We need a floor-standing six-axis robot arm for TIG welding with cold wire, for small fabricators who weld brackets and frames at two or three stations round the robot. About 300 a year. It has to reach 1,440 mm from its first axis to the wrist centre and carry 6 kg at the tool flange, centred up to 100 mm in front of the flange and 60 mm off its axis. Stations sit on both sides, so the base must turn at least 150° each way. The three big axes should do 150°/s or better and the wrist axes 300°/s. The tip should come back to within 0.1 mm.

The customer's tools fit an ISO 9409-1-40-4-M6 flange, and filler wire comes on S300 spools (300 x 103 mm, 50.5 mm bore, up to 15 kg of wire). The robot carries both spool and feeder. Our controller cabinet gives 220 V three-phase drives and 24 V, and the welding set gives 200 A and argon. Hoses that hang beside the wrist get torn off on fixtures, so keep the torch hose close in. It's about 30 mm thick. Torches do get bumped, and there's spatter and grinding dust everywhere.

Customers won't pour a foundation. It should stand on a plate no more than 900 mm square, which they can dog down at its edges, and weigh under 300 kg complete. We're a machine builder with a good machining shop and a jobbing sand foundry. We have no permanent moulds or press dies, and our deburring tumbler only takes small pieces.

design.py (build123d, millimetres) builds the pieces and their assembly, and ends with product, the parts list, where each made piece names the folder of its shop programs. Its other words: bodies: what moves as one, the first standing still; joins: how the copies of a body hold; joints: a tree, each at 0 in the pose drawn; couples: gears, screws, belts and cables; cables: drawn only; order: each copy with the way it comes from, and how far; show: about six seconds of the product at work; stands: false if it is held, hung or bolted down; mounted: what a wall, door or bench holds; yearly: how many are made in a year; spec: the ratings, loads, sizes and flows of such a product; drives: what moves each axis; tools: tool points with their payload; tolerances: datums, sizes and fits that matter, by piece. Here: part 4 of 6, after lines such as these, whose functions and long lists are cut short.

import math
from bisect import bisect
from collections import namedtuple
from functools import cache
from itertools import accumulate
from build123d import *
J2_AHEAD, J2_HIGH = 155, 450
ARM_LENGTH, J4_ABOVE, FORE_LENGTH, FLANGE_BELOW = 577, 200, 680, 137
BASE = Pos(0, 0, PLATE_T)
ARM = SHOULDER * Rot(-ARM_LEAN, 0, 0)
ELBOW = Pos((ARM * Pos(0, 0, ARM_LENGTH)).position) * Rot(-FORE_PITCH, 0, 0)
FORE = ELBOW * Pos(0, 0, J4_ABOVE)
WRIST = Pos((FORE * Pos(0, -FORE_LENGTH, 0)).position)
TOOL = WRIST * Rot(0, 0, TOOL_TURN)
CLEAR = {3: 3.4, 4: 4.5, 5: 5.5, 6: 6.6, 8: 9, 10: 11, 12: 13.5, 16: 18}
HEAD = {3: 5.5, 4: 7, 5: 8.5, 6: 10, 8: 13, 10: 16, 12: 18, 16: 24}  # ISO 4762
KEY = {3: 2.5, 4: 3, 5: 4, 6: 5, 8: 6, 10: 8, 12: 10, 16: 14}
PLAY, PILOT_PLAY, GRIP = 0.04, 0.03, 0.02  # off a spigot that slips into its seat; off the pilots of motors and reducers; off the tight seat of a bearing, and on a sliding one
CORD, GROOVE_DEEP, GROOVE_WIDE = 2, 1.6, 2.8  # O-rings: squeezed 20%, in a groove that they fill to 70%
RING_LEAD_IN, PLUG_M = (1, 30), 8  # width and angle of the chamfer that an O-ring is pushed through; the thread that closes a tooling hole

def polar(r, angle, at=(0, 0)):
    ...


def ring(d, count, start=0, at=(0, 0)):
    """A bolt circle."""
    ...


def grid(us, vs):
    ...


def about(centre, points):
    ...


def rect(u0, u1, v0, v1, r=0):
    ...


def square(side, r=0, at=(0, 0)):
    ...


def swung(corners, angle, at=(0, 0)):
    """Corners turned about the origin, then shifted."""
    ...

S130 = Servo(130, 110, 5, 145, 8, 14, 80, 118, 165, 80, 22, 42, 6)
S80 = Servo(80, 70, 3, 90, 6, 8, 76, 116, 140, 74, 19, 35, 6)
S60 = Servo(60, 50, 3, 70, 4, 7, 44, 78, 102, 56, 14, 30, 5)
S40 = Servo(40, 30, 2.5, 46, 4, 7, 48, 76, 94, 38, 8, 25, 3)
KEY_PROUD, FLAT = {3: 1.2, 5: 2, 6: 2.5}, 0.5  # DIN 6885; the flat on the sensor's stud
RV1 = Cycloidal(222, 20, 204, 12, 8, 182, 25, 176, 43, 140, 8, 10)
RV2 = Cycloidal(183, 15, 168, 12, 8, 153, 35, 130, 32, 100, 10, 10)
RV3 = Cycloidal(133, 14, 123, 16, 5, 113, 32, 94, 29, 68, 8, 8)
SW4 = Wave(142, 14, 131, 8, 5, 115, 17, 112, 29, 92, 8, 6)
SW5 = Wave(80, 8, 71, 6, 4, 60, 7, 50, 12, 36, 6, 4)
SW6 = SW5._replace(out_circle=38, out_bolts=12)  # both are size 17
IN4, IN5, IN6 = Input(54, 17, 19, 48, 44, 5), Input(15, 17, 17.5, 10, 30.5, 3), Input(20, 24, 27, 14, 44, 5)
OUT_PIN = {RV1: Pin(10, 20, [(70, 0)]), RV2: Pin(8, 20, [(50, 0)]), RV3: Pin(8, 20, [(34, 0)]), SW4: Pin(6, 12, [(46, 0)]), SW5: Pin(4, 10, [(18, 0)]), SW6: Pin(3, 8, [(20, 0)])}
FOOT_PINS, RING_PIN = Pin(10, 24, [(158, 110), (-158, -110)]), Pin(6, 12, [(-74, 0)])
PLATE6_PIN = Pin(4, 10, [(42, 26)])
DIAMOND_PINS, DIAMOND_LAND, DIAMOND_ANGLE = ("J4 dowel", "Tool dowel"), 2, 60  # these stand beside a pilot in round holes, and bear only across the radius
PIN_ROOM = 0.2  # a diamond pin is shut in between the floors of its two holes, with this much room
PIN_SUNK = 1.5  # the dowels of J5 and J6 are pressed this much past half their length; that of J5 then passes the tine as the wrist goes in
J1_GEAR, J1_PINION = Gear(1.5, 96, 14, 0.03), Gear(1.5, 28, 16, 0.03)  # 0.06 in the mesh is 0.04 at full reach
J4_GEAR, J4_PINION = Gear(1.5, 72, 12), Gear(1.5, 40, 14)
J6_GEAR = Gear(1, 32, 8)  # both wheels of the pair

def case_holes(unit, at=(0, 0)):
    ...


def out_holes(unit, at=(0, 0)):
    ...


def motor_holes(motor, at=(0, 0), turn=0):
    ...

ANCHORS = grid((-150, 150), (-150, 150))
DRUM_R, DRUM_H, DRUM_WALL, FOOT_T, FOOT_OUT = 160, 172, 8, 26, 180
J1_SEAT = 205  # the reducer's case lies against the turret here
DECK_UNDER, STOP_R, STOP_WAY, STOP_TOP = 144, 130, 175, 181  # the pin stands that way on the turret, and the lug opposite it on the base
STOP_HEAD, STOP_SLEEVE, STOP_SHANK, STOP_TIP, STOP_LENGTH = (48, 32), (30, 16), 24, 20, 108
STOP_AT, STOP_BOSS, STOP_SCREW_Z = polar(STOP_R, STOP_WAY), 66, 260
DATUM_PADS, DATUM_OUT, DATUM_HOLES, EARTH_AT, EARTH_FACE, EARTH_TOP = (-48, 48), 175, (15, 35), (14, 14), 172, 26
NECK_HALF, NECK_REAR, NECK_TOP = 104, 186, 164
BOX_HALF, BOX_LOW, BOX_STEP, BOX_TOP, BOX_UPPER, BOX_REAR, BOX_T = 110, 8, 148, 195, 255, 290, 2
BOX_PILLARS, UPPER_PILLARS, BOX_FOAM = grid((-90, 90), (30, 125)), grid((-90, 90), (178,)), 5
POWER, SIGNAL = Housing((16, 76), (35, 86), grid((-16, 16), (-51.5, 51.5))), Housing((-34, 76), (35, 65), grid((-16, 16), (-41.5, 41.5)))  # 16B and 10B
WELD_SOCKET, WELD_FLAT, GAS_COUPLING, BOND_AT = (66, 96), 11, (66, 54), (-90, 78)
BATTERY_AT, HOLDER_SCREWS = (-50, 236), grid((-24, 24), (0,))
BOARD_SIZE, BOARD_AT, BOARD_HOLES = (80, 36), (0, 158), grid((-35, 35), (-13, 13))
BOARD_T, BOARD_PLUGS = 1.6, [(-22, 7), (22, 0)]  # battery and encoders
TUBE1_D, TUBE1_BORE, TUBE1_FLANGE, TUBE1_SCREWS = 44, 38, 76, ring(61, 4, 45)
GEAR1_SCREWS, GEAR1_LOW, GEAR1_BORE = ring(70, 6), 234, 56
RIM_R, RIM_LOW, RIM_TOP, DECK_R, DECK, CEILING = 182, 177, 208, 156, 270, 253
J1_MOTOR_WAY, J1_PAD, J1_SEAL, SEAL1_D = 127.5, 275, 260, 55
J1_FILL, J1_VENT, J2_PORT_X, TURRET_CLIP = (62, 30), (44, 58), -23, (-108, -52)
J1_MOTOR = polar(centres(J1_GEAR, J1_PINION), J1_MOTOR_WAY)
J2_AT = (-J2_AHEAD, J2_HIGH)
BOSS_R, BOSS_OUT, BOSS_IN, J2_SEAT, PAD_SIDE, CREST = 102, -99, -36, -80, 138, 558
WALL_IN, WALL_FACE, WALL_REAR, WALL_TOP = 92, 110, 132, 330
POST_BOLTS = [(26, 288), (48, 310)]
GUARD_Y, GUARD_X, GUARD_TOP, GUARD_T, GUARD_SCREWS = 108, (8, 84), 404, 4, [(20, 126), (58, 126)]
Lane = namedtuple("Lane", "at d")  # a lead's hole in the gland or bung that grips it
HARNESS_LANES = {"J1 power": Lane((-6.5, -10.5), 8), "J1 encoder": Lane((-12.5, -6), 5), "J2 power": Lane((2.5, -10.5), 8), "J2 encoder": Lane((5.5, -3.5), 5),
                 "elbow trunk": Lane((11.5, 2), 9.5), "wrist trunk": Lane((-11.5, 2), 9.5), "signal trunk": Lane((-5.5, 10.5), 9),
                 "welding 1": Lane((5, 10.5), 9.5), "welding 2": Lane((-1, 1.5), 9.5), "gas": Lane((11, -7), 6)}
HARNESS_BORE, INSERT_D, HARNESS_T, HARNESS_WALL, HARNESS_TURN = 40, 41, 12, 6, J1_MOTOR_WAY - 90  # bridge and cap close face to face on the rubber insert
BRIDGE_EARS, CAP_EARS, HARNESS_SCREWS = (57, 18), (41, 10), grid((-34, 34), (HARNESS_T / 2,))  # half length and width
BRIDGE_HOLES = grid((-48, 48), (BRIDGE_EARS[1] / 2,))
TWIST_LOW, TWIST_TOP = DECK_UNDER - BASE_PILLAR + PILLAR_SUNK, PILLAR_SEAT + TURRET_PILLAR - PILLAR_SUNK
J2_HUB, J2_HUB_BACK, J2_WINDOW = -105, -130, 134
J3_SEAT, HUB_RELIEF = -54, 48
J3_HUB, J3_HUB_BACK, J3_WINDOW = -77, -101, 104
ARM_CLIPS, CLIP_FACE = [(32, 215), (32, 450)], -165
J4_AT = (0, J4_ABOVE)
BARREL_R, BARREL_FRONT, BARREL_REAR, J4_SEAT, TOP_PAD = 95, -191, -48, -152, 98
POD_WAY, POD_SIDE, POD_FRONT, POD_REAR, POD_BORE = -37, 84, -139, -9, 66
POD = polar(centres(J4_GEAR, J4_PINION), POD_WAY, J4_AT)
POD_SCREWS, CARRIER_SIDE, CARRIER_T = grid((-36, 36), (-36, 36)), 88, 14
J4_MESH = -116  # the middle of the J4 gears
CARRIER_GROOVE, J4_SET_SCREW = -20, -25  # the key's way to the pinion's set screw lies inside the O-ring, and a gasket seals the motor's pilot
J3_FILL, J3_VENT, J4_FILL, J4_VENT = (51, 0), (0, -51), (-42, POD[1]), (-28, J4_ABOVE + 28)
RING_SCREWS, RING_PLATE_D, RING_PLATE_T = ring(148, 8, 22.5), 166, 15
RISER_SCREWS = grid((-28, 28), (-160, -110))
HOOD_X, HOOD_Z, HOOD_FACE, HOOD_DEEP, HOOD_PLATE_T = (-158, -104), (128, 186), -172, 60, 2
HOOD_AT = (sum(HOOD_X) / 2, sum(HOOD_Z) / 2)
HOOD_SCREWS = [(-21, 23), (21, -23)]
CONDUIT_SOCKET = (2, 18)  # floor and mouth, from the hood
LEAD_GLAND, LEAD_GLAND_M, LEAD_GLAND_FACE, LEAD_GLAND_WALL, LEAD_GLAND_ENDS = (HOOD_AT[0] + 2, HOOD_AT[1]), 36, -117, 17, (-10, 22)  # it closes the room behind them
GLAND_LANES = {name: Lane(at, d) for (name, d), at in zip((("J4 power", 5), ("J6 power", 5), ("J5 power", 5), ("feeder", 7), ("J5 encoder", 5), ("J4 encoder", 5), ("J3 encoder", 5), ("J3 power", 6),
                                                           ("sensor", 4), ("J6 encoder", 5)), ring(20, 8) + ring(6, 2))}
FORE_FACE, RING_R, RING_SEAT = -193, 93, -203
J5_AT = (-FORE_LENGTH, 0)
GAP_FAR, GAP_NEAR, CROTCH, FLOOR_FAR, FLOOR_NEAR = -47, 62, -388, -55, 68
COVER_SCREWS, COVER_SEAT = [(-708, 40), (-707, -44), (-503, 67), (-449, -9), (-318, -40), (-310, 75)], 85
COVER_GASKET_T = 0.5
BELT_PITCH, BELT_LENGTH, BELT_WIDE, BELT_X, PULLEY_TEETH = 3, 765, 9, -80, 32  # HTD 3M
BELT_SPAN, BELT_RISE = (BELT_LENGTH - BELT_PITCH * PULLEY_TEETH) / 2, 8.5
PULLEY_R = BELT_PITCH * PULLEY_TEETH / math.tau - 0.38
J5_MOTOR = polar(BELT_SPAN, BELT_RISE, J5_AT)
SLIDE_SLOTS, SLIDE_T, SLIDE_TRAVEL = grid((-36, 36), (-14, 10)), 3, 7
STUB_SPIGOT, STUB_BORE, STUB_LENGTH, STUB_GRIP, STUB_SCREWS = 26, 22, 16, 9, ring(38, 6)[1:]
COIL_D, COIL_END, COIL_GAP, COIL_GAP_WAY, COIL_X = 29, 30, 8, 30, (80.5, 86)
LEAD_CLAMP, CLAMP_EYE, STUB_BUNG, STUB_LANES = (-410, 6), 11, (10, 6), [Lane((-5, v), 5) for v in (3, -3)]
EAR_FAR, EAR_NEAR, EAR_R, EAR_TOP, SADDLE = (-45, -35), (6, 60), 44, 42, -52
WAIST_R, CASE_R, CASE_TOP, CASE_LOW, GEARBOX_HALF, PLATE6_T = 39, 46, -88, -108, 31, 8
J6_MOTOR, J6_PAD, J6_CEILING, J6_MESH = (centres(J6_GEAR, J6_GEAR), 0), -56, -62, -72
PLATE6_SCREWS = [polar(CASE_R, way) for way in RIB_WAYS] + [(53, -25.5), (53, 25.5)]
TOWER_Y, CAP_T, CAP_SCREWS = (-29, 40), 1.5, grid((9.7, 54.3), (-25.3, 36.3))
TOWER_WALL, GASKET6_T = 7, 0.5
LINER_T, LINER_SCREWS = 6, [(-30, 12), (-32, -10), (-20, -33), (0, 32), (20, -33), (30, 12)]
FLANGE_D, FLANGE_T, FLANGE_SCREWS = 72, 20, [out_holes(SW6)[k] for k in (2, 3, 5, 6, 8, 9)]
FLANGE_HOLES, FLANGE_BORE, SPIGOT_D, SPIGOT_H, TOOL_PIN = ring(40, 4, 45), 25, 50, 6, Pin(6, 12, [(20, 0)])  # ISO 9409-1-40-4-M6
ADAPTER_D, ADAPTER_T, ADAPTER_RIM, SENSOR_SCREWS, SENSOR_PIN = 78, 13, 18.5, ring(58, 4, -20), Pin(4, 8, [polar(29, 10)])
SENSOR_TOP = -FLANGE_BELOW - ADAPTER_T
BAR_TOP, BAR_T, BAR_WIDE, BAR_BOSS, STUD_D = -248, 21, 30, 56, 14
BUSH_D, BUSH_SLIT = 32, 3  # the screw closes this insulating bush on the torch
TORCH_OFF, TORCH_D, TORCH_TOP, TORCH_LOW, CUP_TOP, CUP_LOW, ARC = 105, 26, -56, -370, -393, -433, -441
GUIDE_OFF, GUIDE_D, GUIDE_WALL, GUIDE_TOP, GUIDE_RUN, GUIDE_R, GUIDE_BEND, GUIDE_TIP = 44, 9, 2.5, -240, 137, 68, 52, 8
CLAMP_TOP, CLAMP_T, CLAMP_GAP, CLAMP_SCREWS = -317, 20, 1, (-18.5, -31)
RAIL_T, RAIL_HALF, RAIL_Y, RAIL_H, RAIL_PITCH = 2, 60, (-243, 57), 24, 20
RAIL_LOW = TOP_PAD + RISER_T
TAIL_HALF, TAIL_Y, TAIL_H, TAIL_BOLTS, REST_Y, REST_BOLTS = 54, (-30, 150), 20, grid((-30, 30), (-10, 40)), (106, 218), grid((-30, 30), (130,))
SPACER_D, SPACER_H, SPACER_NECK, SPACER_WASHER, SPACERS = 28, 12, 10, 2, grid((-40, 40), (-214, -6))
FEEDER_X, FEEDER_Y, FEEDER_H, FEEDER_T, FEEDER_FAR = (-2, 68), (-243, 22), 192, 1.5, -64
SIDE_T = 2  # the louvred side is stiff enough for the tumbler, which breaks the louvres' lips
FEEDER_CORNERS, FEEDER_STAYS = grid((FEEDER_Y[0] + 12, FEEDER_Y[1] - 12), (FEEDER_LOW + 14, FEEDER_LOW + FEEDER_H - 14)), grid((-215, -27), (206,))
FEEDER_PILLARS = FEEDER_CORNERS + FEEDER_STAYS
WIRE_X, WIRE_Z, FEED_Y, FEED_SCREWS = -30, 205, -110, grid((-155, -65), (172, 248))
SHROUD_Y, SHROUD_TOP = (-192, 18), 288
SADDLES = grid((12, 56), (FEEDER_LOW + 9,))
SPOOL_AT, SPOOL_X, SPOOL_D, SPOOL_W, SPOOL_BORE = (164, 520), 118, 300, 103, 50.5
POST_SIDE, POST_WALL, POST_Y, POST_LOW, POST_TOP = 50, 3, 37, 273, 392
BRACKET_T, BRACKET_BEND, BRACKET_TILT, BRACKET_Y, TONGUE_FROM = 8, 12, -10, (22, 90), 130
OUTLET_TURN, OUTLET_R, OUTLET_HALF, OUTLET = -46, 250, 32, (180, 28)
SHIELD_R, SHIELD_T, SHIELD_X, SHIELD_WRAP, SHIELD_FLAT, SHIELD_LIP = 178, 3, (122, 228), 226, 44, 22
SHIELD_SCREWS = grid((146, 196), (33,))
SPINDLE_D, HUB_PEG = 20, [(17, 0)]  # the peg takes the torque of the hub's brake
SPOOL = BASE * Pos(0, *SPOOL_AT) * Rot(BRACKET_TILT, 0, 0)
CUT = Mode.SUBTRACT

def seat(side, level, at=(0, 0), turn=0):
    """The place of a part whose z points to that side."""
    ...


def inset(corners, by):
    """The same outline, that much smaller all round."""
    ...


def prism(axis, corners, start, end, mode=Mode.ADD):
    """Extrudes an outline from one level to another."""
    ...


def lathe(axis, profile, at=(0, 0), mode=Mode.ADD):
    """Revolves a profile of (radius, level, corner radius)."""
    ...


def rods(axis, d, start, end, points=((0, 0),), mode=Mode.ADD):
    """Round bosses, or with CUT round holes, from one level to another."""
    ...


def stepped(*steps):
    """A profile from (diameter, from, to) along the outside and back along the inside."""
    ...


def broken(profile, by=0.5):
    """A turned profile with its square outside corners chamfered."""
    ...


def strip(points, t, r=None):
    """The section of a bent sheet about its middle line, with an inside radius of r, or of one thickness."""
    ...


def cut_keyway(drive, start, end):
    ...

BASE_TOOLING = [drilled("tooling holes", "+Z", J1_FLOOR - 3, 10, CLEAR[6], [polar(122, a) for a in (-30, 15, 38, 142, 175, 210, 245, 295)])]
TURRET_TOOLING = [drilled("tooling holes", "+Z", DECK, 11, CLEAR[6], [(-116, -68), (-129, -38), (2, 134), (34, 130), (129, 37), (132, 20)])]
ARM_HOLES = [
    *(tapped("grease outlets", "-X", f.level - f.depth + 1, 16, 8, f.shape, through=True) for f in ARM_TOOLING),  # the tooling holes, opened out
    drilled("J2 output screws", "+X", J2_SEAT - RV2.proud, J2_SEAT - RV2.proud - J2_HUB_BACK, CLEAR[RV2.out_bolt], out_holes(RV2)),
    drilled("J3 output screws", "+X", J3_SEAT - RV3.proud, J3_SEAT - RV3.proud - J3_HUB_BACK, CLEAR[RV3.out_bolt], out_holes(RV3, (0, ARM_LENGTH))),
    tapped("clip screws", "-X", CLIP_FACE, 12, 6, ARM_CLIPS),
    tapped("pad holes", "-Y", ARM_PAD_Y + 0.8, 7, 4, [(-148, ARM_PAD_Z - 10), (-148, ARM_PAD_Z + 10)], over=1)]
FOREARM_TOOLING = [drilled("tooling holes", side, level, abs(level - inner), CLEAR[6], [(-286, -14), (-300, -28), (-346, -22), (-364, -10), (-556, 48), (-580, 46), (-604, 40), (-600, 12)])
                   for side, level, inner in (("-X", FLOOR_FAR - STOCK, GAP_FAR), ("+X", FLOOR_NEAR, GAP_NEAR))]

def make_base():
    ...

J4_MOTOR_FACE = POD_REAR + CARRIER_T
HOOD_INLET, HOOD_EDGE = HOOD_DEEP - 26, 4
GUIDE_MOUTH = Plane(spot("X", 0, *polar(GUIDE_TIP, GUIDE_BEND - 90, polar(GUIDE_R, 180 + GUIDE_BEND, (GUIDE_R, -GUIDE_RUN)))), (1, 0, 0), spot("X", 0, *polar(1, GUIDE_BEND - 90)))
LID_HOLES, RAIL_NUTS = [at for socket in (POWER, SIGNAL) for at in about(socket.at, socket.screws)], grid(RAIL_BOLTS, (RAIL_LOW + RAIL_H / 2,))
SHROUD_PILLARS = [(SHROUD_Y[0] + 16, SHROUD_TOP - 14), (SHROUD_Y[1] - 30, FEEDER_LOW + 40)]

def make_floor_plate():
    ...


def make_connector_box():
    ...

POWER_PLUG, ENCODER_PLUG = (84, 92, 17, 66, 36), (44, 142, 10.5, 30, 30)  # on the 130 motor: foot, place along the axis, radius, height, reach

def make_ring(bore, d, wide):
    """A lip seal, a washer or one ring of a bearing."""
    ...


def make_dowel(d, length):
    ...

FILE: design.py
@cache
def make_diamond_pin(d, length):
    slope = math.tan(math.radians(DIAMOND_ANGLE / 2))
    tip = math.sqrt(d * d - DIAMOND_LAND ** 2) / 2 + DIAMOND_LAND / 2 / slope
    with BuildPart() as p:
        lathe("Z", broken(stepped((d - GRIP, 0, length), (0, length, 0)), 0.5))
        prism("Z", [(0, -tip), (tip * slope, 0), (0, tip), (-tip * slope, 0)], length / 4, length, Mode.INTERSECT)
        lathe("Z", broken(stepped((d + GRIP, 0, length / 2), (0, length / 2, 0)), 0.3))
    return p.part


PULLEY_SCREW = [(0, 13)]


def make_pulley(drive, hub):
    with BuildPart() as p:
        lathe("Z", stepped((35, -6, -5), (2 * PULLEY_R, -5, 5), (35, 5, 6), (18, 6, hub), (drive.shaft, hub, -6)))
        rods("Z", 1.9, -5, 5, ring(2 * PULLEY_R - 0.6, PULLEY_TEETH), CUT)
        cut_keyway(drive, -6, hub)
        if drive is S40:
            rods("Y", 4, 0, 9, PULLEY_SCREW, CUT)
    return p.part


def make_belt():
    with BuildPart() as p:  # its teeth are left off
        with BuildSketch():
            SlotCenterToCenter(BELT_SPAN, 2 * PULLEY_R + 2.6)
            SlotCenterToCenter(BELT_SPAN, 2 * PULLEY_R, mode=CUT)
        extrude(amount=BELT_WIDE / 2, both=True)
    return p.part


def hexagon(across, start, end, mode=Mode.ADD):
    prism("Z", ring(across / math.cos(math.pi / 6), 6), start, end, mode)


@cache
def make_screw(standard, m, length):
    with BuildPart() as p:
        if standard == "ISO4026":
            lathe("Z", [(0, 0), (m / 2, 0), (m / 2, 0.12 * m - length), (0.38 * m, -length), (0, -length)])
            hexagon(m / 2, -0.45 * min(m, length), 0, CUT)
        else:
            lathe("Z", [(0, 0), (m / 2, 0), (m / 2, 0.5 - length), (m / 2 - 0.5, -length), (0, -length)])
        if standard == "ISO4762":
            lathe("Z", [(0, 0), (HEAD[m] / 2, 0), (HEAD[m] / 2, 0.9 * m), (0.45 * HEAD[m], m), (0, m)])
            hexagon(KEY[m], 0.45 * m, m, CUT)
        elif standard == "ISO7380":
            lathe("Z", [(0, 0), (0.95 * m - 0.45 * (m > 5), 0), (0.95 * m - 0.45 * (m > 5), 0.55 * m, 0.45 * m), (0, 0.55 * m)])
            hexagon(0.6 * m, 0.2 * m, m, CUT)
        elif standard == "ISO4017":
            hexagon(1.6 * m, 0, 0.64 * m)
    return p.part


@cache
def make_nut(m):
    """A nut with a nylon insert; from M16 up a thin panel nut."""
    across, high, collar = {4: (7, 3.2, 5), 5: (8, 4.7, 6.2), 6: (10, 5.2, 7), 16: (21, 5, 0), 24: (30, 6, 0)}[m]
    with BuildPart() as p:
        hexagon(across, 0, high)
        if collar:
            lathe("Z", [(0, high), (0.47 * across, high), (0.4 * across, collar), (0, collar)])
        rods("Z", m, 0, high + collar, mode=CUT)
    return p.part


@cache
def make_clinch_nut():
    with BuildPart() as p:
        lathe("Z", stepped((6.4, -0.9, 0), (8.7, 0, 2), (5, 2, -0.9)))
    return p.part


@cache
def make_pillar(m, length, stud=0):
    """A hexagon spacer, tapped at both ends or with a stud at its foot."""
    with BuildPart() as p:
        hexagon({4: 7, 5: 8, 6: 10}[m], 0, length)
        rods("Z", m, length - 12, length, mode=CUT)
        rods("Z", m, -stud if stud else 0, 0 if stud else 12, mode=Mode.ADD if stud else CUT)
    return p.part


@cache
def make_grease_nipple():
    with BuildPart() as p:
        hexagon(7, 0, 3)
        lathe("Z", [(0, -5), (3, -5), (3, 0), (2.2, 3), (2.2, 5.5), (3.2, 7, 1), (1.6, 10), (0, 10)])
    return p.part


@cache
def make_plug(m):
    with BuildPart() as p:
        lathe("Z", stepped((m, -5, 0), (1.5 * m, 0, 1.2), (0, 1.2, -5)))
        hexagon(m / 2, -3, 2, CUT)
    return p.part


@cache
def make_bumper(d, high):
    with BuildPart() as p:
        lathe("Z", [(0, -10), (3, -10), (3, 0), (d / 2, 0), (d / 2 - 1, high, 3), (0, high)])
    return p.part


@cache
def make_grommet(hole):
    r = hole / 2
    with BuildPart() as p:
        lathe("Z", [(r - 1.5, -10, 1), (r + 0.2, -10), (r + 0.2, 0), (r + 3, 0), (r + 3, 2.5, 1), (r - 1.5, 2.5, 3)])
    return p.part


def make_bung(hole, length, lanes, lip=3):
    """A split rubber grommet, 0.4 over its hole, which closes on the leads as it is pressed in."""
    r = hole / 2 + 0.2
    with BuildPart() as p:
        lathe("Z", [(0, -length), (r - 0.7, -length), (r, 1 - length), (r, 0), *([(r + lip, 0), (r + lip, 2.5, 1), (0, 2.5)] if lip else [(0, 0)])])
        for at, d in lanes:
            rods("Z", d, -length, 3, [at], CUT)
    return p.part


def make_harness_insert():
    """A split rubber insert at its free size, with a hole for each lead."""
    with BuildPart() as p:
        rods("Z", INSERT_D, 0, HARNESS_T)
        for at, d in HARNESS_LANES.values():
            rods("Z", d, 0, HARNESS_T, [at], CUT)
    return p.part


@cache
def make_blanking_plug(hole, length, head, high):
    r = hole / 2 + 0.2
    with BuildPart() as p:
        lathe("Z", [(0, -length), (r - 0.6, -length), (r, 1 - length), (r, 0), (head / 2, 0), (head / 2, high, 0.5), (0, high)])
    return p.part


def make_lead_clamp():
    eyes = [(CLAMP_EYE, x - FLOOR_NEAR) for x in COIL_X]
    with BuildPart() as p:
        prism("Z", rect(-5, 5, -5, CLAMP_EYE + 4.5, 2), 0, 2)
        prism("X", [(CLAMP_EYE - 4.5, 2), (CLAMP_EYE + 4.5, 2), (CLAMP_EYE + 4.5, eyes[1][1] + 4, 4), (CLAMP_EYE - 4.5, eyes[1][1] + 4, 4)], -5, 5)
        rods("X", 5, -5, 5, eyes, CUT)
        rods("Z", CLEAR[4], 0, 2, mode=CUT)
    return p.part


def make_drain_tail():
    with BuildPart() as p:
        hexagon(14, 0, 5)
        lathe("Z", stepped((10, -8, 0), (7, 0, 18), (0, 18, -8)))
        rods("Z", 5, -8, 18, mode=CUT)
    return p.part


def make_drain_outlet():
    with BuildPart() as p:
        hexagon(14, 0, 5)
        lathe("Z", stepped((7, -24, -11), (10, -11, 0), (12, 0, 12), (0, 12, -24)))
        rods("Z", 5, -24, 9, mode=CUT)
    return p.part


def make_lid_gasket():
    inside = BOX_T + BOX_FOAM / 2 - 0.3 * BOX_FOAM  # the lid squeezes it by 30%
    rear, upper, step, half, low, top = BOX_REAR - inside, BOX_UPPER - inside, BOX_STEP - inside, BOX_HALF - BOX_T, BOX_LOW + BOX_T, BOX_TOP - BOX_T
    with BuildPart() as p:
        prism("X", strip([(rear, low), (rear, step), (upper, step), (upper, top)], BOX_FOAM, 1), -half, half)
        prism("Y", inset(rect(-half, half, low, top), BOX_FOAM), NECK_REAR, BOX_REAR, CUT)
    return p.part


def make_seam_sealer():
    """A bead along the inside of the box's bends and corners, which fills the four reliefs and seams."""
    outline = rect(-BOX_HALF, BOX_HALF, BOX_LOW, BOX_TOP)
    with BuildPart() as p:
        prism("Y", inset(outline, BOX_T), NECK_REAR + BOX_T, NECK_REAR + 5)
        prism("Y", inset(outline, 5), NECK_REAR, BOX_REAR, CUT)
        for x, z, _ in inset(outline, 3.5):
            prism("Y", square(6, 1, (x, z)), NECK_REAR + 1, (BOX_UPPER if z > BOX_STEP else BOX_REAR) - BOX_T - 0.7 * BOX_FOAM)
        add(make_connector_box(), mode=CUT)
    return p.part


def make_hose_coupling():
    with BuildPart() as p:
        lathe("Z", broken(stepped((26, -30, -18), (31, -18, 18), (26, 18, 30), (0, 30, -30)), 1))
    return p.part


@cache
def make_cable_tie():
    with BuildPart() as p:
        lathe("Z", stepped((32.4, -2.4, 2.4), (30, 2.4, -2.4)))
        prism("Z", rect(15.5, 21, -3.5, 3.5, 1), -3.5, 3.5)
    return p.part

TIED = (Lane((-2.5, 0), 7.4), Lane((3.8, 0), 4.4))  # the power lead and the encoder lead of J2, as the tie squeezes them


def make_lead_tie():
    (big, d0), (small, d1) = TIED
    lean = math.degrees(math.acos((d0 - d1) / 2 / math.dist(big, small)))
    with BuildPart() as p:
        with BuildSketch():
            with BuildLine():
                a, b = (ThreePointArc(polar(d / 2, lean, at), polar(d / 2, way, at), polar(d / 2, -lean, at)) for (at, d), way in zip(TIED, (180, 0)))
                for end in (0, 1):
                    Line(a @ end, b @ end)
            inside = make_face().faces()[0]
            offset(amount=1)
            add(inside, mode=CUT)
        extrude(amount=1.8, both=True)
        prism("Z", square(4.5, 1, (big[0] - d0 / 2 - 2.5, 0)), -2.5, 2.5)
    return p.part


@cache
def make_saddle():
    with BuildPart() as p:
        prism("Z", rect(-9, 9, -5, 5, 1), 0, 6)
        rods("Z", 4, 0, 6, mode=CUT)
        for u in (-5.5, 5.5):
            prism("Y", rect(u - 1.5, u + 1.5, 2, 4), -5, 5, CUT)
    return p.part


CONNECTOR_OUT = 14


def make_arm_connector(wide, high, v):
    """A snap-in panel socket with its latched plug."""
    outline = rect(-wide / 2, wide / 2, v - high / 2, v + high / 2, 1)
    with BuildPart() as p:
        prism("Z", inset(outline, 0.1), -CONNECTOR_OUT, CONNECTOR_OUT)
        prism("Z", inset(outline, -1.5), 0, 2)
        for s in (-1, 1):
            prism("Y", [(s * (wide / 2 - 0.2), -7), (s * (wide / 2 + 0.4), -HOOD_PLATE_T), (s * (wide / 2 - 0.2), -HOOD_PLATE_T)], v - 2, v + 2)
    return p.part


def make_cable_bush():
    with BuildPart() as p:
        lathe("Z", [(23, 0), (SEAL1_D / 2 + 0.3, 0), (SEAL1_D / 2 + 0.3, 6.5), (SEAL1_D / 2 - 0.2, 7), (SEAL1_D / 2 - 0.2, 14, 2), (18.6, 14, 5), (18.6, 3.5), (23, 3.5)])
    return p.part


def make_lead_clip():
    with BuildPart() as p:
        prism("Z", rect(-13, 13, -9, 9, 2), 0, 3)
        prism("Y", rect(-11, 11, 2, 16, 5), -4, 4)
        prism("Y", rect(-9, 9, 5, 14, 4), -4, 4, CUT)
    return p.part


def make_plate_sign():
    with BuildPart() as p:
        prism("Z", rect(-30, 30, -60, 60, 3), 0, 1)
    return p.part


def make_zero_mark():
    with BuildPart() as p:
        prism("Z", rect(-12, 12, -8, 8, 1), 0, 4)
        prism("X", [(-0.6, 4), (0.6, 4), (0, 3)], -12, 12, CUT)
    return p.part


SOCKET_HIGH, PLUG_HIGH = 29, 45


def make_socket(housing):
    wide, high = (size / 2 for size in housing.hole)
    with BuildPart() as p:
        prism("Z", rect(-21.5, 21.5, -high - 14, high + 14, 4), 0, 4)
        prism("Z", rect(-21.5, 21.5, -high - 4, high + 4, 4), 4, SOCKET_HIGH)
        prism("Z", rect(0.5 - wide, wide - 0.5, 0.5 - high, high - 0.5, 2), -16, 0)
        prism("Z", rect(3 - wide, wide - 3, 3 - high, high - 3, 2), SOCKET_HIGH - 14, SOCKET_HIGH, CUT)
        rods("Z", CLEAR[4], 0, 4, housing.screws, CUT)
    return p.part


def make_supply_plug(housing):
    wide, high = (size / 2 for size in housing.hole)
    with BuildPart() as p:  # its locking levers are left off
        prism("Z", inset(rect(3 - wide, wide - 3, 3 - high, high - 3, 2), -0.05), SOCKET_HIGH - 14, SOCKET_HIGH)
        prism("Z", rect(-21.5, 21.5, -high - 4, high + 4, 4), SOCKET_HIGH, SOCKET_HIGH + PLUG_HIGH)
    return p.part


def make_weld_socket():
    with BuildPart() as p:
        lathe("Z", broken(stepped((24, -22, 0), (34, 0, 12), (13, 12, -14), (0, -14, -22))))
        prism("Z", rect(WELD_FLAT, 13, -8, 8), -22, 0, CUT)
    return p.part


def make_gas_coupling():
    with BuildPart() as p:
        hexagon(19, 0, 6)
        lathe("Z", stepped((7, -22, -10), (16, -10, 0), (17, 0, 20), (5, 20, -22)))
    return p.part


def make_battery():
    with BuildPart() as p:
        prism("Y", rect(-15, 15, 2, 17, 4), -26, 26)
    return p.part


def make_battery_holder():
    with BuildPart() as p:
        prism("Z", rect(-29, 29, -12, 12, 3), 0, 2)
        prism("Y", rect(-17, 17, 0, 19, 5), -12, 12)
        prism("Y", rect(-15, 15, 2, 17, 4), -12, 12, CUT)
        prism("Y", rect(-10, 10, 10, 19), -12, 12, CUT)
        rods("Z", CLEAR[4], 0, 2, HOLDER_SCREWS, CUT)
    return p.part


@cache
def make_gland():
    with BuildPart() as p:
        hexagon(21, 0, 5)
        lathe("Z", [(4, -9), (8, -9), (8, 0), (10, 5), (10, 20, 4), (4, 20)])
    return p.part


def make_lead_gland():
    start, end = LEAD_GLAND_ENDS
    with BuildPart() as p:  # body, cap nut and rubber insert are one solid
        hexagon(40, 0, 6)
        lathe("Z", [(0, start), (LEAD_GLAND_M / 2, start), (LEAD_GLAND_M / 2, 0), (19, 6), (19, end, 4), (0, end)])
        for (u, v), d in GLAND_LANES.values():
            rods("Z", d, start, end, [(u, -v)], CUT)
    return p.part


def make_conduit_gland():
    with BuildPart() as p:  # the conduit is screwed into its socket, whose mouth is rounded
        lathe("Z", [(13, -8), (16, -8), (16, 0), (18.5, 0), (18, CONDUIT_SOCKET[1], 0.8), (15.5, CONDUIT_SOCKET[1], 1.5), (15.5, CONDUIT_SOCKET[0]), (13, CONDUIT_SOCKET[0])])
    return p.part


CLIP_EYES, CLIP_HIGH = (-32, -66), 18.6  # the conduit and the torch hose, from the screw


@cache
def make_hose_clip(eyes=CLIP_EYES):
    with BuildPart() as p:
        prism("Z", rect(CLIP_EYES[1] - 6, 8, -8, 8, 3), 0, 3)
        rods("Y", 35, -4, 4, grid(eyes, (CLIP_HIGH,)))
        rods("Y", 31, -4, 4, grid(eyes, (CLIP_HIGH,)), CUT)
        rods("Z", CLEAR[6], 0, 3, mode=CUT)
    return p.part


def make_sensor():
    with BuildPart() as p:
        lathe("Z", [(0, 3), (7.9, 3), (7.9, 0), (34, 0), (34, -7, 1), (24.5, -9, 2), (24.5, -24), (23, -25), (23, -60), (25.5, -61), (25.5, -70, 2), (10, -70), (10, -64), (14, -64), (14, -58), (0, -58)])
        with Locations(Rot(0, 0, -65)):
            with Locations((21, 0, -38)):
                Box(12, 22, 52)
            with Locations(*[(27, y, z) for y, z in grid((-7, 7), (-17, -59))]):
                Cylinder(2.2, 2.4, rotation=(0, 90, 0))  # screws of the switch's cover
        rods("Z", CLEAR[4], -9, 0, SENSOR_SCREWS, CUT)
        rods("Z", 7.6, -12, -4, SENSOR_SCREWS, CUT)
        rods("Z", SENSOR_PIN.d, -5, 0, SENSOR_PIN.points, CUT)
    return p.part


def make_sensor_boot():
    with BuildPart() as p:
        lathe("Z", [(10, -70), (21, -70), (15, -77, 2), (19, -83, 2), (16, -87), (10, -87)])
    return p.part


def make_sensor_stud():
    shoulder = BAR_TOP - SENSOR_TOP
    with BuildPart() as p:
        lathe("Z", broken(stepped((STUD_D - PLAY, shoulder - BAR_T - 1, shoulder), (25, shoulder, -87), (0, -87, shoulder - BAR_T - 1))))
        lathe("Z", [(0, -87), (10, -87), (10, -64), (14, -64), (14, -58), (0, -58)])  # the shank and the plate that is seated in the body
        prism("Z", rect(STUD_D / 2 - FLAT, STUD_D, -8, 8), shoulder - BAR_T - 1, shoulder - 2, CUT)
    return p.part


def make_torch():
    with BuildPart() as p:
        lathe("Z", broken(stepped((TORCH_D, TORCH_LOW, TORCH_TOP), (0, TORCH_TOP, TORCH_LOW))))
    return p.part


def make_torch_insulator():
    with BuildPart() as p:
        lathe("Z", [(0, TORCH_LOW), (TORCH_D / 2 - 0.2, TORCH_LOW), (TORCH_D / 2 - 0.2, CUP_TOP + 4), (10, CUP_TOP), (0, CUP_TOP)])
    return p.part


def make_gas_cup():
    with BuildPart() as p:
        lathe("Z", [(6, CUP_TOP), (8.8, CUP_TOP), (8.8, CUP_LOW + 17, 10), (6.5, CUP_LOW + 9, 10), (6.5, CUP_LOW), (4.8, CUP_LOW), (4.8, CUP_LOW + 12), (6, CUP_LOW + 18)])
    return p.part


def make_electrode():
    with BuildPart() as p:
        lathe("Z", [(0, CUP_TOP), (1.2, CUP_TOP), (1.2, ARC + 4), (0.2, ARC), (0, ARC)])
    return p.part


def make_torch_sleeve():
    with BuildPart() as p:
        lathe("Z", [(TORCH_D / 2 - 0.4, TORCH_TOP), (17, TORCH_TOP), (22.5, -150, 200), (25, -218), (22.5, -218), (19, -130), (TORCH_D / 2 - 0.4, TORCH_TOP - 30)])
        prism("Z", rect(-8, 8, -28, -22, 2), -216, -172)  # the tab of its strap
    return p.part


def make_guide_nut():
    with BuildPart() as p:
        lathe("Z", [(GUIDE_D / 2, -6), (7.5, -6), (7.5, -2), (5.5, -2), (5.5, 3), (6.5, 4), (6.5, 18), (2, 18), (2, 0), (GUIDE_D / 2, 0)])
    return p.part


def make_guide_ferrule():
    with BuildPart() as p:
        lathe("Z", broken(stepped((15, 18, 38), (4, 38, 18))))
    return p.part


def make_wire_nozzle():
    with BuildPart() as p:
        lathe("Z", [(2, -5), (2.5, -5), (2.5, 0), (3.5, 0), (3.5, 1.5), (1.5, 4), (0.6, 4), (0.6, -1)])
    return p.part


def make_feed_unit():
    roll, face = (FEED_Y, WIRE_Z - 15), FEEDER_X[0]
    with BuildPart() as p:
        prism("X", rect(FEED_Y - 55, FEED_Y + 55, 164, 256, 6), face - 18, face)
        rods("X", 44, face, FEEDER_X[1] - 8, [roll])
        for y in (FEED_Y - 55, FEED_Y + 35):
            prism("X", rect(y, y + 20, WIRE_Z - 12, WIRE_Z + 12, 2), WIRE_X - 10, face - 18)
        rods("Y", 16, SHROUD_Y[0] - 14, FEED_Y - 55, [(WIRE_X, WIRE_Z)])
        rods("Y", 16, FEED_Y + 55, SHROUD_Y[1] + 22, [(WIRE_X, WIRE_Z)])
        rods("X", 30, WIRE_X - 6, face - 18, [(FEED_Y, WIRE_Z + 16)])  # pressure roll
        prism("X", rect(FEED_Y - 44, FEED_Y + 44, WIRE_Z + 14, WIRE_Z + 30, 6), WIRE_X - 12, WIRE_X - 6)  # its arm
        rods("Y", 2, SHROUD_Y[0] - 14, SHROUD_Y[1] + 22, [(WIRE_X, WIRE_Z)], CUT)
        rods("X", 10.08, face - 18, face + 20, [roll], CUT)
        rods("X", 5, face - 12, face, FEED_SCREWS, CUT)
    return p.part


def make_feed_roll():
    with BuildPart() as p:
        lathe("X", stepped((30, WIRE_X - 6, WIRE_X + 6), (10, WIRE_X + 6, FEEDER_X[0] + 19), (0, FEEDER_X[0] + 19, WIRE_X - 6)), (FEED_Y, WIRE_Z - 15))
    return p.part


@cache
def make_button():
    with BuildPart() as p:
        lathe("Z", [(0, -18), (5.5, -18), (5.9, -5), (6.3, -FEEDER_T), (5.9, -FEEDER_T), (5.9, 0), (7.5, 0), (7, 1.5), (4.5, 1.5), (4.5, 2.5, 0.5), (0, 2.5)])
    return p.part


HUB_END, DRIVE_PIN = SPOOL_X + SPOOL_W + 10, [(44.5, 0)]


def make_hub_sleeve():
    with BuildPart() as p:
        lathe("X", stepped((44, WALL_FACE, WALL_FACE + 2), (30, WALL_FACE + 2, HUB_END - 3), (36, HUB_END - 3, HUB_END), (SPINDLE_D + 0.2, HUB_END, WALL_FACE)))
        rods("X", 5.7, WALL_FACE - 6, WALL_FACE, HUB_PEG)
    return p.part


def make_hub_drum():
    with BuildPart() as p:
        lathe("X", stepped((104, WALL_FACE + 2, SPOOL_X), (50, SPOOL_X, HUB_END - 1), (38, HUB_END - 1, HUB_END - 3), (30.1, HUB_END - 3, WALL_FACE + 2)))
        rods("X", 9, SPOOL_X, SPOOL_X + 10, DRIVE_PIN)
    return p.part


def make_hub_nut():
    with BuildPart() as p:
        lathe("X", broken(stepped((64, SPOOL_X + SPOOL_W, HUB_END - 2), (50, HUB_END - 2, SPOOL_X + SPOOL_W)), 1))
    return p.part


def make_spool():
    a, b = SPOOL_X, SPOOL_X + SPOOL_W
    with BuildPart() as p:
        lathe("X", stepped((SPOOL_D, a, a + 6), (160, a + 6, b - 6), (SPOOL_D, b - 6, b), (SPOOL_D - 6, b, b - 3), (160, b - 3, b), (154, b, b - 30), (58, b - 30, b), (SPOOL_BORE, b, a)))
        for angle in range(0, 360, 10):
            prism("X", swung(rect(79, SPOOL_D / 2 - 2, -0.9, 0.9), angle), b - 3, b - 0.5)
        for angle in range(30, 390, 60):
            prism("X", swung(rect(28, 78, -1.5, 1.5), angle), b - 30, b - 2)
        rods("X", 10, a, a + 14, DRIVE_PIN, CUT)
    return p.part


def make_wire_coil():
    with BuildPart() as p:
        lathe("X", stepped((196, SPOOL_X + 6, SPOOL_X + SPOOL_W - 6), (160, SPOOL_X + SPOOL_W - 6, SPOOL_X + 6)))
    return p.part


def make_outlet():
    with BuildPart() as p:
        lathe("Z", [(2, -22), (8, -22), (8, 0), (15, 0), (14, 14, 3), (9, 20), (5.5, 52), (2, 52)])
    return p.part


def make_outlet_nut():
    with BuildPart() as p:
        lathe("Z", [(8, 0), (29, 0), (29, 4, 2), (13, 6, 2), (12, 14, 2), (8, 14)])
    return p.part


# ================================================================ places
J1_CASE, J1_GEAR_AT = BASE * seat("+Z", J1_SEAT), BASE * seat("+Z", GEAR1_LOW, turn=180 / J1_GEAR.teeth)
J1_INPUT = J1_CASE * Rot(0, 0, 180 / J1_GEAR.teeth)
M1, M2 = BASE * seat("+Z", J1_PAD, J1_MOTOR, J1_MOTOR_WAY - 90), BASE * seat("+X", 0, J2_AT)
J2_CASE, J2_OUTPUT = BASE * seat("+X", J2_SEAT, J2_AT), ARM * seat("+X", J2_SEAT)
J3_CASE, J3_OUTPUT, M3 = ELBOW * seat("+X", J3_SEAT), ARM * seat("+X", J3_SEAT, (0, ARM_LENGTH)), ELBOW * seat("+X", 0, turn=90)
J4_TURN = POD_WAY * (1 + J4_PINION.teeth / J4_GEAR.teeth) + 180 / J4_GEAR.teeth  # a gap of the gear faces a tooth of the pinion
J4_CASE, J4_INPUT = ELBOW * seat("+Y", J4_SEAT, J4_AT), ELBOW * seat("+Y", J4_SEAT, J4_AT, J4_TURN)
J4_GEAR_AT = ELBOW * seat("+Y", J4_MESH - J4_GEAR.width / 2, J4_AT, J4_TURN)
M4 = ELBOW * seat("+Y", J4_MOTOR_FACE, POD)
M4_ROTOR, RING_PLATE = M4 * Rot(0, 0, 90), FORE * seat("+Y", FORE_FACE)
J5_CASE, J5_OUTPUT = FORE * seat("-X", FLOOR_FAR, J5_AT), WRIST * seat("-X", FLOOR_FAR)
M5, SLIDE = FORE * seat("+X", FLOOR_FAR, J5_MOTOR, -90), FORE * seat("+X", FLOOR_FAR - SLIDE_T, J5_MOTOR)
PULLEYS = [FORE * seat("+X", BELT_X, at, 90) for at in (J5_MOTOR, J5_AT)]
M5_ROTOR, J5_INPUT = M5 * Rot(0, 0, 180), FORE * seat("-X", FLOOR_FAR, J5_AT, 90)
BELT = FORE * seat("+X", BELT_X, polar(BELT_SPAN / 2, BELT_RISE, J5_AT), BELT_RISE)
LEFT_COVER, RIGHT_COVER = (FORE * Pos(sign * COVER_GASKET_T, 0, 0) for sign in (1, -1))
STUB, LINER = WRIST * seat("+X", EAR_NEAR[1]), WRIST * seat("+X", EAR_FAR[1])
M6, J6_CASE, J6_OUTPUT = WRIST * seat("+Z", J6_PAD + GASKET6_T, J6_MOTOR), WRIST * seat("+Z", CASE_LOW), TOOL * seat("+Z", CASE_LOW)
J6_INPUT = J6_CASE * Rot(0, 0, 180 / J6_GEAR.teeth)
J6_GEAR_AT, J6_PINION_AT = WRIST * seat("+Z", J6_MESH, turn=180 / J6_GEAR.teeth), WRIST * seat("+Z", J6_MESH, J6_MOTOR)
FLANGE, SENSOR, BAR = (TOOL * Pos(0, 0, z) for z in (-FLANGE_BELOW, SENSOR_TOP, BAR_TOP - BAR_T))
TORCH = TOOL * Pos(0, -TORCH_OFF, 0)
GUIDE, CLAMP = TORCH * Pos(0, -GUIDE_OFF, GUIDE_TOP), TORCH * Pos(0, 0, CLAMP_TOP - CLAMP_T)
HOOD = ELBOW * seat("-Y", HOOD_FACE - HOOD_PLATE_T, HOOD_AT)
HOOD_GLAND = HOOD * seat("-Y", HOOD_Z[0] - HOOD_AT[1], (0, HOOD_INLET))
SIDE = FORE * seat("+X", FEEDER_X[1] - FEEDER_T)
OUTLET_ARM = SPOOL * Rot(OUTLET_TURN, 0, 0)
OUTLET_AT, NOZZLE = OUTLET_ARM * seat("+Z", OUTLET_R + BRACKET_T, OUTLET), GUIDE * GUIDE_MOUTH.location


def seats(frame, side, level, points, turn=0):
    return [frame * seat(side, level, at, turn) for at in points]


def plug_seats(frame, tooling, proud=0):
    return [at * Pos(0, 0, proud) for f in tooling for at in seats(frame, f.side, f.level, f.shape)]


def swivelled(plug, angle):
    """An angle plug turned about its foot."""
    return Pos(0, 0, plug[1]) * Rot(0, angle, 0) * Pos(0, 0, -plug[1])


J1_POWER, J1_SIGNAL, J2_POWER, J2_SIGNAL = (place * swivelled(plug, angle) for place, angle in ((M1, -90), (M2, 90)) for plug in (POWER_PLUG, ENCODER_PLUG))
SOCKET_SEATS = seats(BASE, "+Y", BOX_REAR, (POWER.at, SIGNAL.at))
STOP_PIN = BASE * seat("+Z", J1_PAD, STOP_AT)
BRIDGES = [BASE * seat("-Z", TWIST_LOW, turn=HARNESS_TURN + 180), BASE * seat("+Z", TWIST_TOP, turn=HARNESS_TURN)]
BOARD, HOLDER = BASE * seat("+Y", NECK_REAR + 8, BOARD_AT), BASE * Pos(*BATTERY_AT, BOX_LOW + BOX_T)
CLIPS = [*seats(ARM, "-X", CLIP_FACE, ARM_CLIPS), BASE * seat("+Z", DECK, TURRET_CLIP, 90)]
RAIL_SIDES = [(FORE * seat(side, x, at)) for side, x in (("+X", RAIL_HALF), ("-X", -RAIL_HALF)) for at in RAIL_NUTS]
CAP, BUTTON, HEX, SET = "ISO4762", "ISO7380", "ISO4017", "ISO4026"
# Screws in the joints are class 12.9; the stub screws are 8.8, at 2.5 N m. Those in tapped holes, and the plugs, take medium thread locker, which also seals them,
# and those inside an O-ring take sealant under the head; the nuts lock themselves.
SCREWS = {  # standard, thread, length, body, places
    "Anchor bolt": (CAP, 16, 45, "base", seats(BASE, "+Z", FOOT_T + 3, ANCHORS)),
    "Earth screw": (CAP, 6, 8, "base", seats(BASE, "+X", EARTH_FACE, [EARTH_AT])),
    "Base plug": (SET, PLUG_M, 8, "base", plug_seats(BASE, BASE_TOOLING)),
    "J1 output screw": (CAP, 10, 35, "base", seats(BASE, "-Z", DECK_UNDER, out_holes(RV1))),
    "J1 tube screw": (CAP, 5, 16, "base", seats(BASE, "-Z", DECK_UNDER - 6, TUBE1_SCREWS)),
    "Base bridge screw": (CAP, 6, 20, "base", seats(BRIDGES[0], "+Z", HARNESS_T, BRIDGE_HOLES)),
    "Base harness screw": (CAP, 4, 20, "base", seats(BRIDGES[0], "-Y", -CAP_EARS[1], HARNESS_SCREWS)),
    "Board screw": (CAP, 3, 6, "base", seats(BOARD, "+Z", BOARD_T, BOARD_HOLES)),
    "Lid screw": (BUTTON, 5, 10, "base", seats(BASE, "+Y", BOX_REAR, BOX_PILLARS) + seats(BASE, "+Y", BOX_UPPER, UPPER_PILLARS)),
    "Pillar screw": (BUTTON, 5, 10, "base", seats(BASE, "-Y", NECK_REAR, UPPER_PILLARS)),
    "Socket screw": (CAP, 4, 12, "base", seats(BASE, "+Y", BOX_REAR + 4, LID_HOLES)),
    "Bond screw": (CAP, 5, 12, "base", seats(BASE, "+Y", NECK_REAR + BOX_T, [BOND_AT])),
    "Holder screw": (BUTTON, 4, 10, "base", seats(BASE, "-Z", BOX_LOW, about(BATTERY_AT, HOLDER_SCREWS))),
    "J1 case screw": (CAP, 8, 35, "turret", seats(J1_CASE, "-Z", -RV1.flange, case_holes(RV1))),
    "J1 gear screw": (CAP, 5, 16, "J1 input", seats(J1_GEAR_AT, "+Z", 7, GEAR1_SCREWS)),
    "J1 pinion screw": (SET, 5, 6, "J1 rotor", seats(M1, "+Y", S130.shaft / 2 + 6, [(0, -18)])),
    "J1 motor screw": (CAP, 8, 25, "turret", seats(M1, "+Z", S130.plate, motor_holes(S130))),
    "J2 case screw": (CAP, 8, 30, "turret", seats(J2_CASE, "-Z", -RV2.flange, case_holes(RV2))),
    "J2 input screw": (CAP, 6, 30, "J2 rotor", seats(M2, "-Z", -S130.shaft_l - 18, [(0, 0)])),
    "J2 motor screw": (CAP, 8, 30, "turret", seats(M2, "+Z", S130.plate, motor_holes(S130))),
    "Turret clip screw": (CAP, 6, 12, "turret", [CLIPS[2] * Pos(0, 0, 3)]),
    "Turret bridge screw": (CAP, 6, 20, "turret", seats(BRIDGES[1], "+Z", HARNESS_T, BRIDGE_HOLES)),
    "Turret harness screw": (CAP, 4, 20, "turret", seats(BRIDGES[1], "-Y", -CAP_EARS[1], HARNESS_SCREWS)),
    "Stop screw": (SET, 6, 10, "turret", seats(STOP_PIN, "-X", -(STOP_HEAD[0] - PLAY) / 2 - 10, [(0, STOP_SCREW_Z - J1_PAD)])),
    "Turret plug": (SET, PLUG_M, 8, "turret", plug_seats(BASE, TURRET_TOOLING)),
    "Guard screw": (CAP, 6, 12, "turret", seats(BASE, "+Z", DECK + GUARD_T, GUARD_SCREWS)),
    "Post bolt": (HEX, 10, 70, "turret", seats(BASE, "+X", WALL_FACE + POST_SIDE + 2, POST_BOLTS)),
    "Spindle bolt": (HEX, 10, 20, "turret", seats(SPOOL, "-X", WALL_FACE - BRACKET_T, [(0, 0)])),
    "Hub bolt": (HEX, 10, 20, "turret", seats(SPOOL, "+X", HUB_END + 2.5, [(0, 0)])),
    "Shield screw": (BUTTON, 5, 20, "turret", seats(SPOOL, "-Z", SHIELD_R - SHIELD_T, SHIELD_SCREWS)),
    "J2 output screw": (CAP, 10, 35, "lower arm", seats(ARM, "-X", J2_HUB_BACK, out_holes(RV2))),
    "J3 output screw": (CAP, 8, 35, "lower arm", seats(ARM, "-X", J3_HUB_BACK, out_holes(RV3, (0, ARM_LENGTH)))),
    "Clip screw": (CAP, 6, 12, "lower arm", seats(ARM, "-X", CLIP_FACE - 3, ARM_CLIPS)),
    "Drain plug": (SET, 8, 10, "lower arm", [at for f in ARM_HOLES if f.name == "grease outlets" for at in seats(ARM, "-X", f.level, f.shape)]),
    "J3 case screw": (CAP, 5, 25, "elbow", seats(J3_CASE, "-Z", -RV3.flange, case_holes(RV3))),
    "J3 input screw": (CAP, 6, 30, "J3 rotor", seats(M3, "-Z", -S80.shaft_l - 18, [(0, 0)])),
    "J3 motor screw": (CAP, 6, 20, "elbow", seats(M3, "+Z", S80.plate, motor_holes(S80))),
    "J4 case screw": (CAP, 5, 25, "elbow", seats(J4_CASE, "-Z", -SW4.flange, case_holes(SW4))),
    "J4 gear screw": (SET, 5, 8, "J4 input", seats(J4_GEAR_AT, "+Y", IN4.shaft / 2 + 8, [(0, -5.5)])),
    "J4 pinion screw": (SET, 4, 5, "J4 rotor", seats(M4_ROTOR, "+Y", S60.shaft / 2 + 5, [(0, J4_SET_SCREW)])),
    "J4 motor screw": (CAP, 4, 16, "elbow", seats(M4, "+Z", S60.plate, motor_holes(S60))),
    "Carrier screw": (CAP, 5, 25, "elbow", seats(M4, "+Z", 0, POD_SCREWS)),

    "Hood screw": (CAP, 4, 50, "elbow", seats(HOOD, "+Z", HOOD_DEEP - 20, HOOD_SCREWS)),
    "Riser screw": (CAP, 6, 16, "elbow", seats(FORE, "+Z", RAIL_LOW + RAIL_T, RISER_SCREWS)),
    "Tail screw": (CAP, 5, 12, "elbow", seats(FORE, "+Z", RAIL_LOW + RAIL_T, TAIL_BOLTS + REST_BOLTS)),
    "Deck screw": (BUTTON, 5, 8, "elbow", RAIL_SIDES),
    "Feeder bolt": (BUTTON, 6, 30, "elbow", seats(FORE, "-Z", RAIL_LOW + RAIL_H - RAIL_T - SPACER_WASHER, SPACERS)),
    "Feed unit screw": (CAP, 5, 10, "elbow", seats(FORE, "+X", FEEDER_X[0] + FEEDER_T, FEED_SCREWS)),
    "Case screw": (BUTTON, 4, 10, "elbow", seats(FORE, "-X", FEEDER_X[0], FEEDER_PILLARS) + seats(FORE, "+X", FEEDER_X[0] + FEEDER_T, SHROUD_PILLARS)),
    "Side screw": (BUTTON, 4, 10, "elbow", seats(SIDE, "+Z", SIDE_T, FEEDER_CORNERS) + seats(FORE, "-X", FEEDER_FAR, SHROUD_PILLARS)),
    "Stay screw": (BUTTON, 4, 10, "elbow", seats(SIDE, "+Z", SIDE_T, FEEDER_STAYS)),
    "Saddle screw": (BUTTON, 4, 6, "elbow", seats(FORE, "-Y", FEEDER_Y[0], SADDLES)),
    "J4 output screw": (CAP, 6, 16, "forearm", seats(RING_PLATE, "-Z", 6.5, out_holes(SW4))),
    "Ring screw": (CAP, 6, 22, "forearm", seats(FORE, "-Y", RING_SEAT, RING_SCREWS)),
    "J5 case screw": (CAP, 4, 16, "forearm", seats(J5_CASE, "+Z", SW5.flange, case_holes(SW5))),
    "J5 motor screw": (CAP, 4, 8, "forearm", seats(SLIDE, "-Z", 0, motor_holes(S40)[1::2])),
    "Motor plate screw": (CAP, 4, 12, "forearm", seats(SLIDE, "-Z", 0, SLIDE_SLOTS)),
    "Motor pulley screw": (SET, 4, 5, "J5 rotor", seats(PULLEYS[0], "+Y", S40.shaft / 2 + 5, PULLEY_SCREW)),
    "Reducer pulley screw": (BUTTON, 4, 10, "J5 input", [PULLEYS[1] * seat("-Z", -7)]),
    "Cover screw": (CAP, 4, 16, "forearm", seats(LEFT_COVER, "+X", COVER_SEAT, COVER_SCREWS) + seats(RIGHT_COVER, "-X", -COVER_SEAT, COVER_SCREWS)),
    "Tine plug": (SET, PLUG_M, 8, "forearm", plug_seats(FORE, FOREARM_TOOLING[:1]) + plug_seats(FORE, FOREARM_TOOLING[1:], 2)),
    "Lead clamp screw": (CAP, 4, 8, "forearm", seats(FORE, "+X", FLOOR_NEAR + 2, [LEAD_CLAMP])),
    "J5 output screw": (CAP, 4, 16, "wrist", seats(WRIST, "+X", EAR_FAR[1], out_holes(SW5))),
    "Stub screw": (CAP, 4, 16, "wrist", seats(STUB, "+Z", STUB_GRIP, STUB_SCREWS)),
    "Liner screw": (CAP, 3, 12, "wrist", seats(WRIST, "-X", EAR_FAR[0] + 4, LINER_SCREWS)),
    "J6 motor screw": (CAP, 4, 12, "wrist", seats(WRIST, "-Z", J6_CEILING, motor_holes(S40, J6_MOTOR)[::2])),
    "Cap screw": (BUTTON, 3, 8, "wrist", seats(WRIST, "+Z", EAR_TOP + CAP_T, CAP_SCREWS)),
    "J6 pinion screw": (SET, 3, 5, "J6 rotor", seats(J6_PINION_AT, "+Y", S40.shaft / 2 + 5, [(0, -4.5)])),
    "J6 gear screw": (SET, 3, 6, "J6 input", seats(J6_GEAR_AT, "+Y", IN6.shaft / 2 + 6, [(0, -4.5)])),
    "J6 case screw": (CAP, SW6.bolt, 16, "wrist", seats(J6_CASE, "+Z", SW6.flange, case_holes(SW6))),
    "Gear plate screw": (CAP, 4, 16, "wrist", seats(WRIST, "-Z", CASE_LOW - PLATE6_T, PLATE6_SCREWS)),
    "Flange screw": (CAP, 4, 14, "tool", seats(FLANGE, "-Z", 11, FLANGE_SCREWS)),
    "Adapter screw": (CAP, 6, 16, "tool", seats(SENSOR, "-Z", 7, FLANGE_HOLES)),
    "Sensor screw": (CAP, 4, 12, "tool", seats(SENSOR, "-Z", -4, SENSOR_SCREWS)),
    "Bar screw": (SET, 8, 8, "tool", seats(BAR, "+X", STUD_D / 2 - FLAT + 8, [(0, BAR_T / 2)])),
    "Torch screw": (SET, 8, 12, "tool", seats(BAR, "+X", (BUSH_D - PLAY) / 2 + 12, [(-TORCH_OFF, BAR_T / 2)])),
    "Clamp screw": (CAP, 4, 16, "tool", seats(CLAMP, "+X", 9, grid(CLAMP_SCREWS, (CLAMP_T / 2,)))),
}
DOWELS = {  # pin, body, the piece that it is pressed in, the face that it stands on
    "Base dowel": (FOOT_PINS, "base", "Floor plate", BASE),
    "J1 dowel": (OUT_PIN[RV1], "base", "J1 reducer shaft", J1_CASE * Pos(0, 0, -RV1.proud)),
    "J2 dowel": (OUT_PIN[RV2], "lower arm", "J2 reducer output", J2_OUTPUT * Pos(0, 0, -RV2.proud)),
    "J3 dowel": (OUT_PIN[RV3], "lower arm", "J3 reducer output", J3_OUTPUT * Pos(0, 0, -RV3.proud)),
    "J4 dowel": (OUT_PIN[SW4], "forearm", "J4 output plate", J4_CASE * Pos(0, 0, -SW4.proud - PIN_ROOM)),
    "Ring dowel": (RING_PIN, "forearm", "J4 output plate", RING_PLATE),
    "J5 dowel": (OUT_PIN[SW5], "wrist", "Wrist", J5_OUTPUT * Pos(0, 0, -SW5.proud - PIN_SUNK)),
    "J6 dowel": (OUT_PIN[SW6], "tool", "Tool flange", J6_OUTPUT * Pos(0, 0, -SW6.proud - PIN_SUNK)),
    "Gear plate dowel": (PLATE6_PIN, "wrist", "Gear plate", J6_CASE),
    "Tool dowel": (TOOL_PIN, "tool", "Sensor adapter", FLANGE),
    "Sensor dowel": (SENSOR_PIN, "tool", "Sensor adapter", SENSOR),
}
HOSE_TIES = [(-226, -107, 305, -0.7, -0.62, 0.36), (-250, -231, 476, 0.13, 0.28, 0.95)]  # on the torch hose's loop: place and direction
LEAD_TIE = Plane((81, 9, 393), (1, 0, -0.3), (0.3, -0.2, 1))
CLINCHED = seats(BASE, "+Y", NECK_REAR, about(BOARD_AT, BOARD_HOLES))
NIPPLES = [BASE * seat("+Z", DECK, J1_FILL), BASE * seat("+Y", PAD_SIDE / 2 - J2_AHEAD, (J2_PORT_X, J2_HIGH)), ELBOW * seat("+X", 0, J3_FILL), ELBOW * seat("+X", POD[0] + POD_SIDE / 2, J4_FILL)]
VENTS = [BASE * seat("+Z", DECK, J1_VENT), BASE * seat("+Z", J2_HIGH + PAD_SIDE / 2, (J2_PORT_X, -J2_AHEAD)), ELBOW * seat("+X", 0, J3_VENT), ELBOW * seat("+Y", BARREL_REAR, J4_VENT)]
IN_GROOVE, IN_FACE = Pos(0, 0, GROOVE_WIDE / 2), Pos(0, 0, CORD / 2 - GROOVE_DEEP)


def screws(name):
    standard, m, length, _, places = SCREWS[name]
    return [at * make_screw(standard, m, length) for at in places]


def dowels(name):
    pin, _, _, face = DOWELS[name]
    return [face * Pos(*at, -pin.length / 2) * (make_diamond_pin if name in DIAMOND_PINS else make_dowel)(pin.d, pin.length) for at in pin.points]


if __name__ == "__main__":
    assembly = Compound(children=[
        Pos(0, 0, 0) * make_floor_plate(),  # Floor plate-1
        BASE * make_base(),  # Base-1
        *[at * make_ring(17, 30, 3) for at in seats(BASE, "+Z", FOOT_T, ANCHORS)],  # Anchor washer
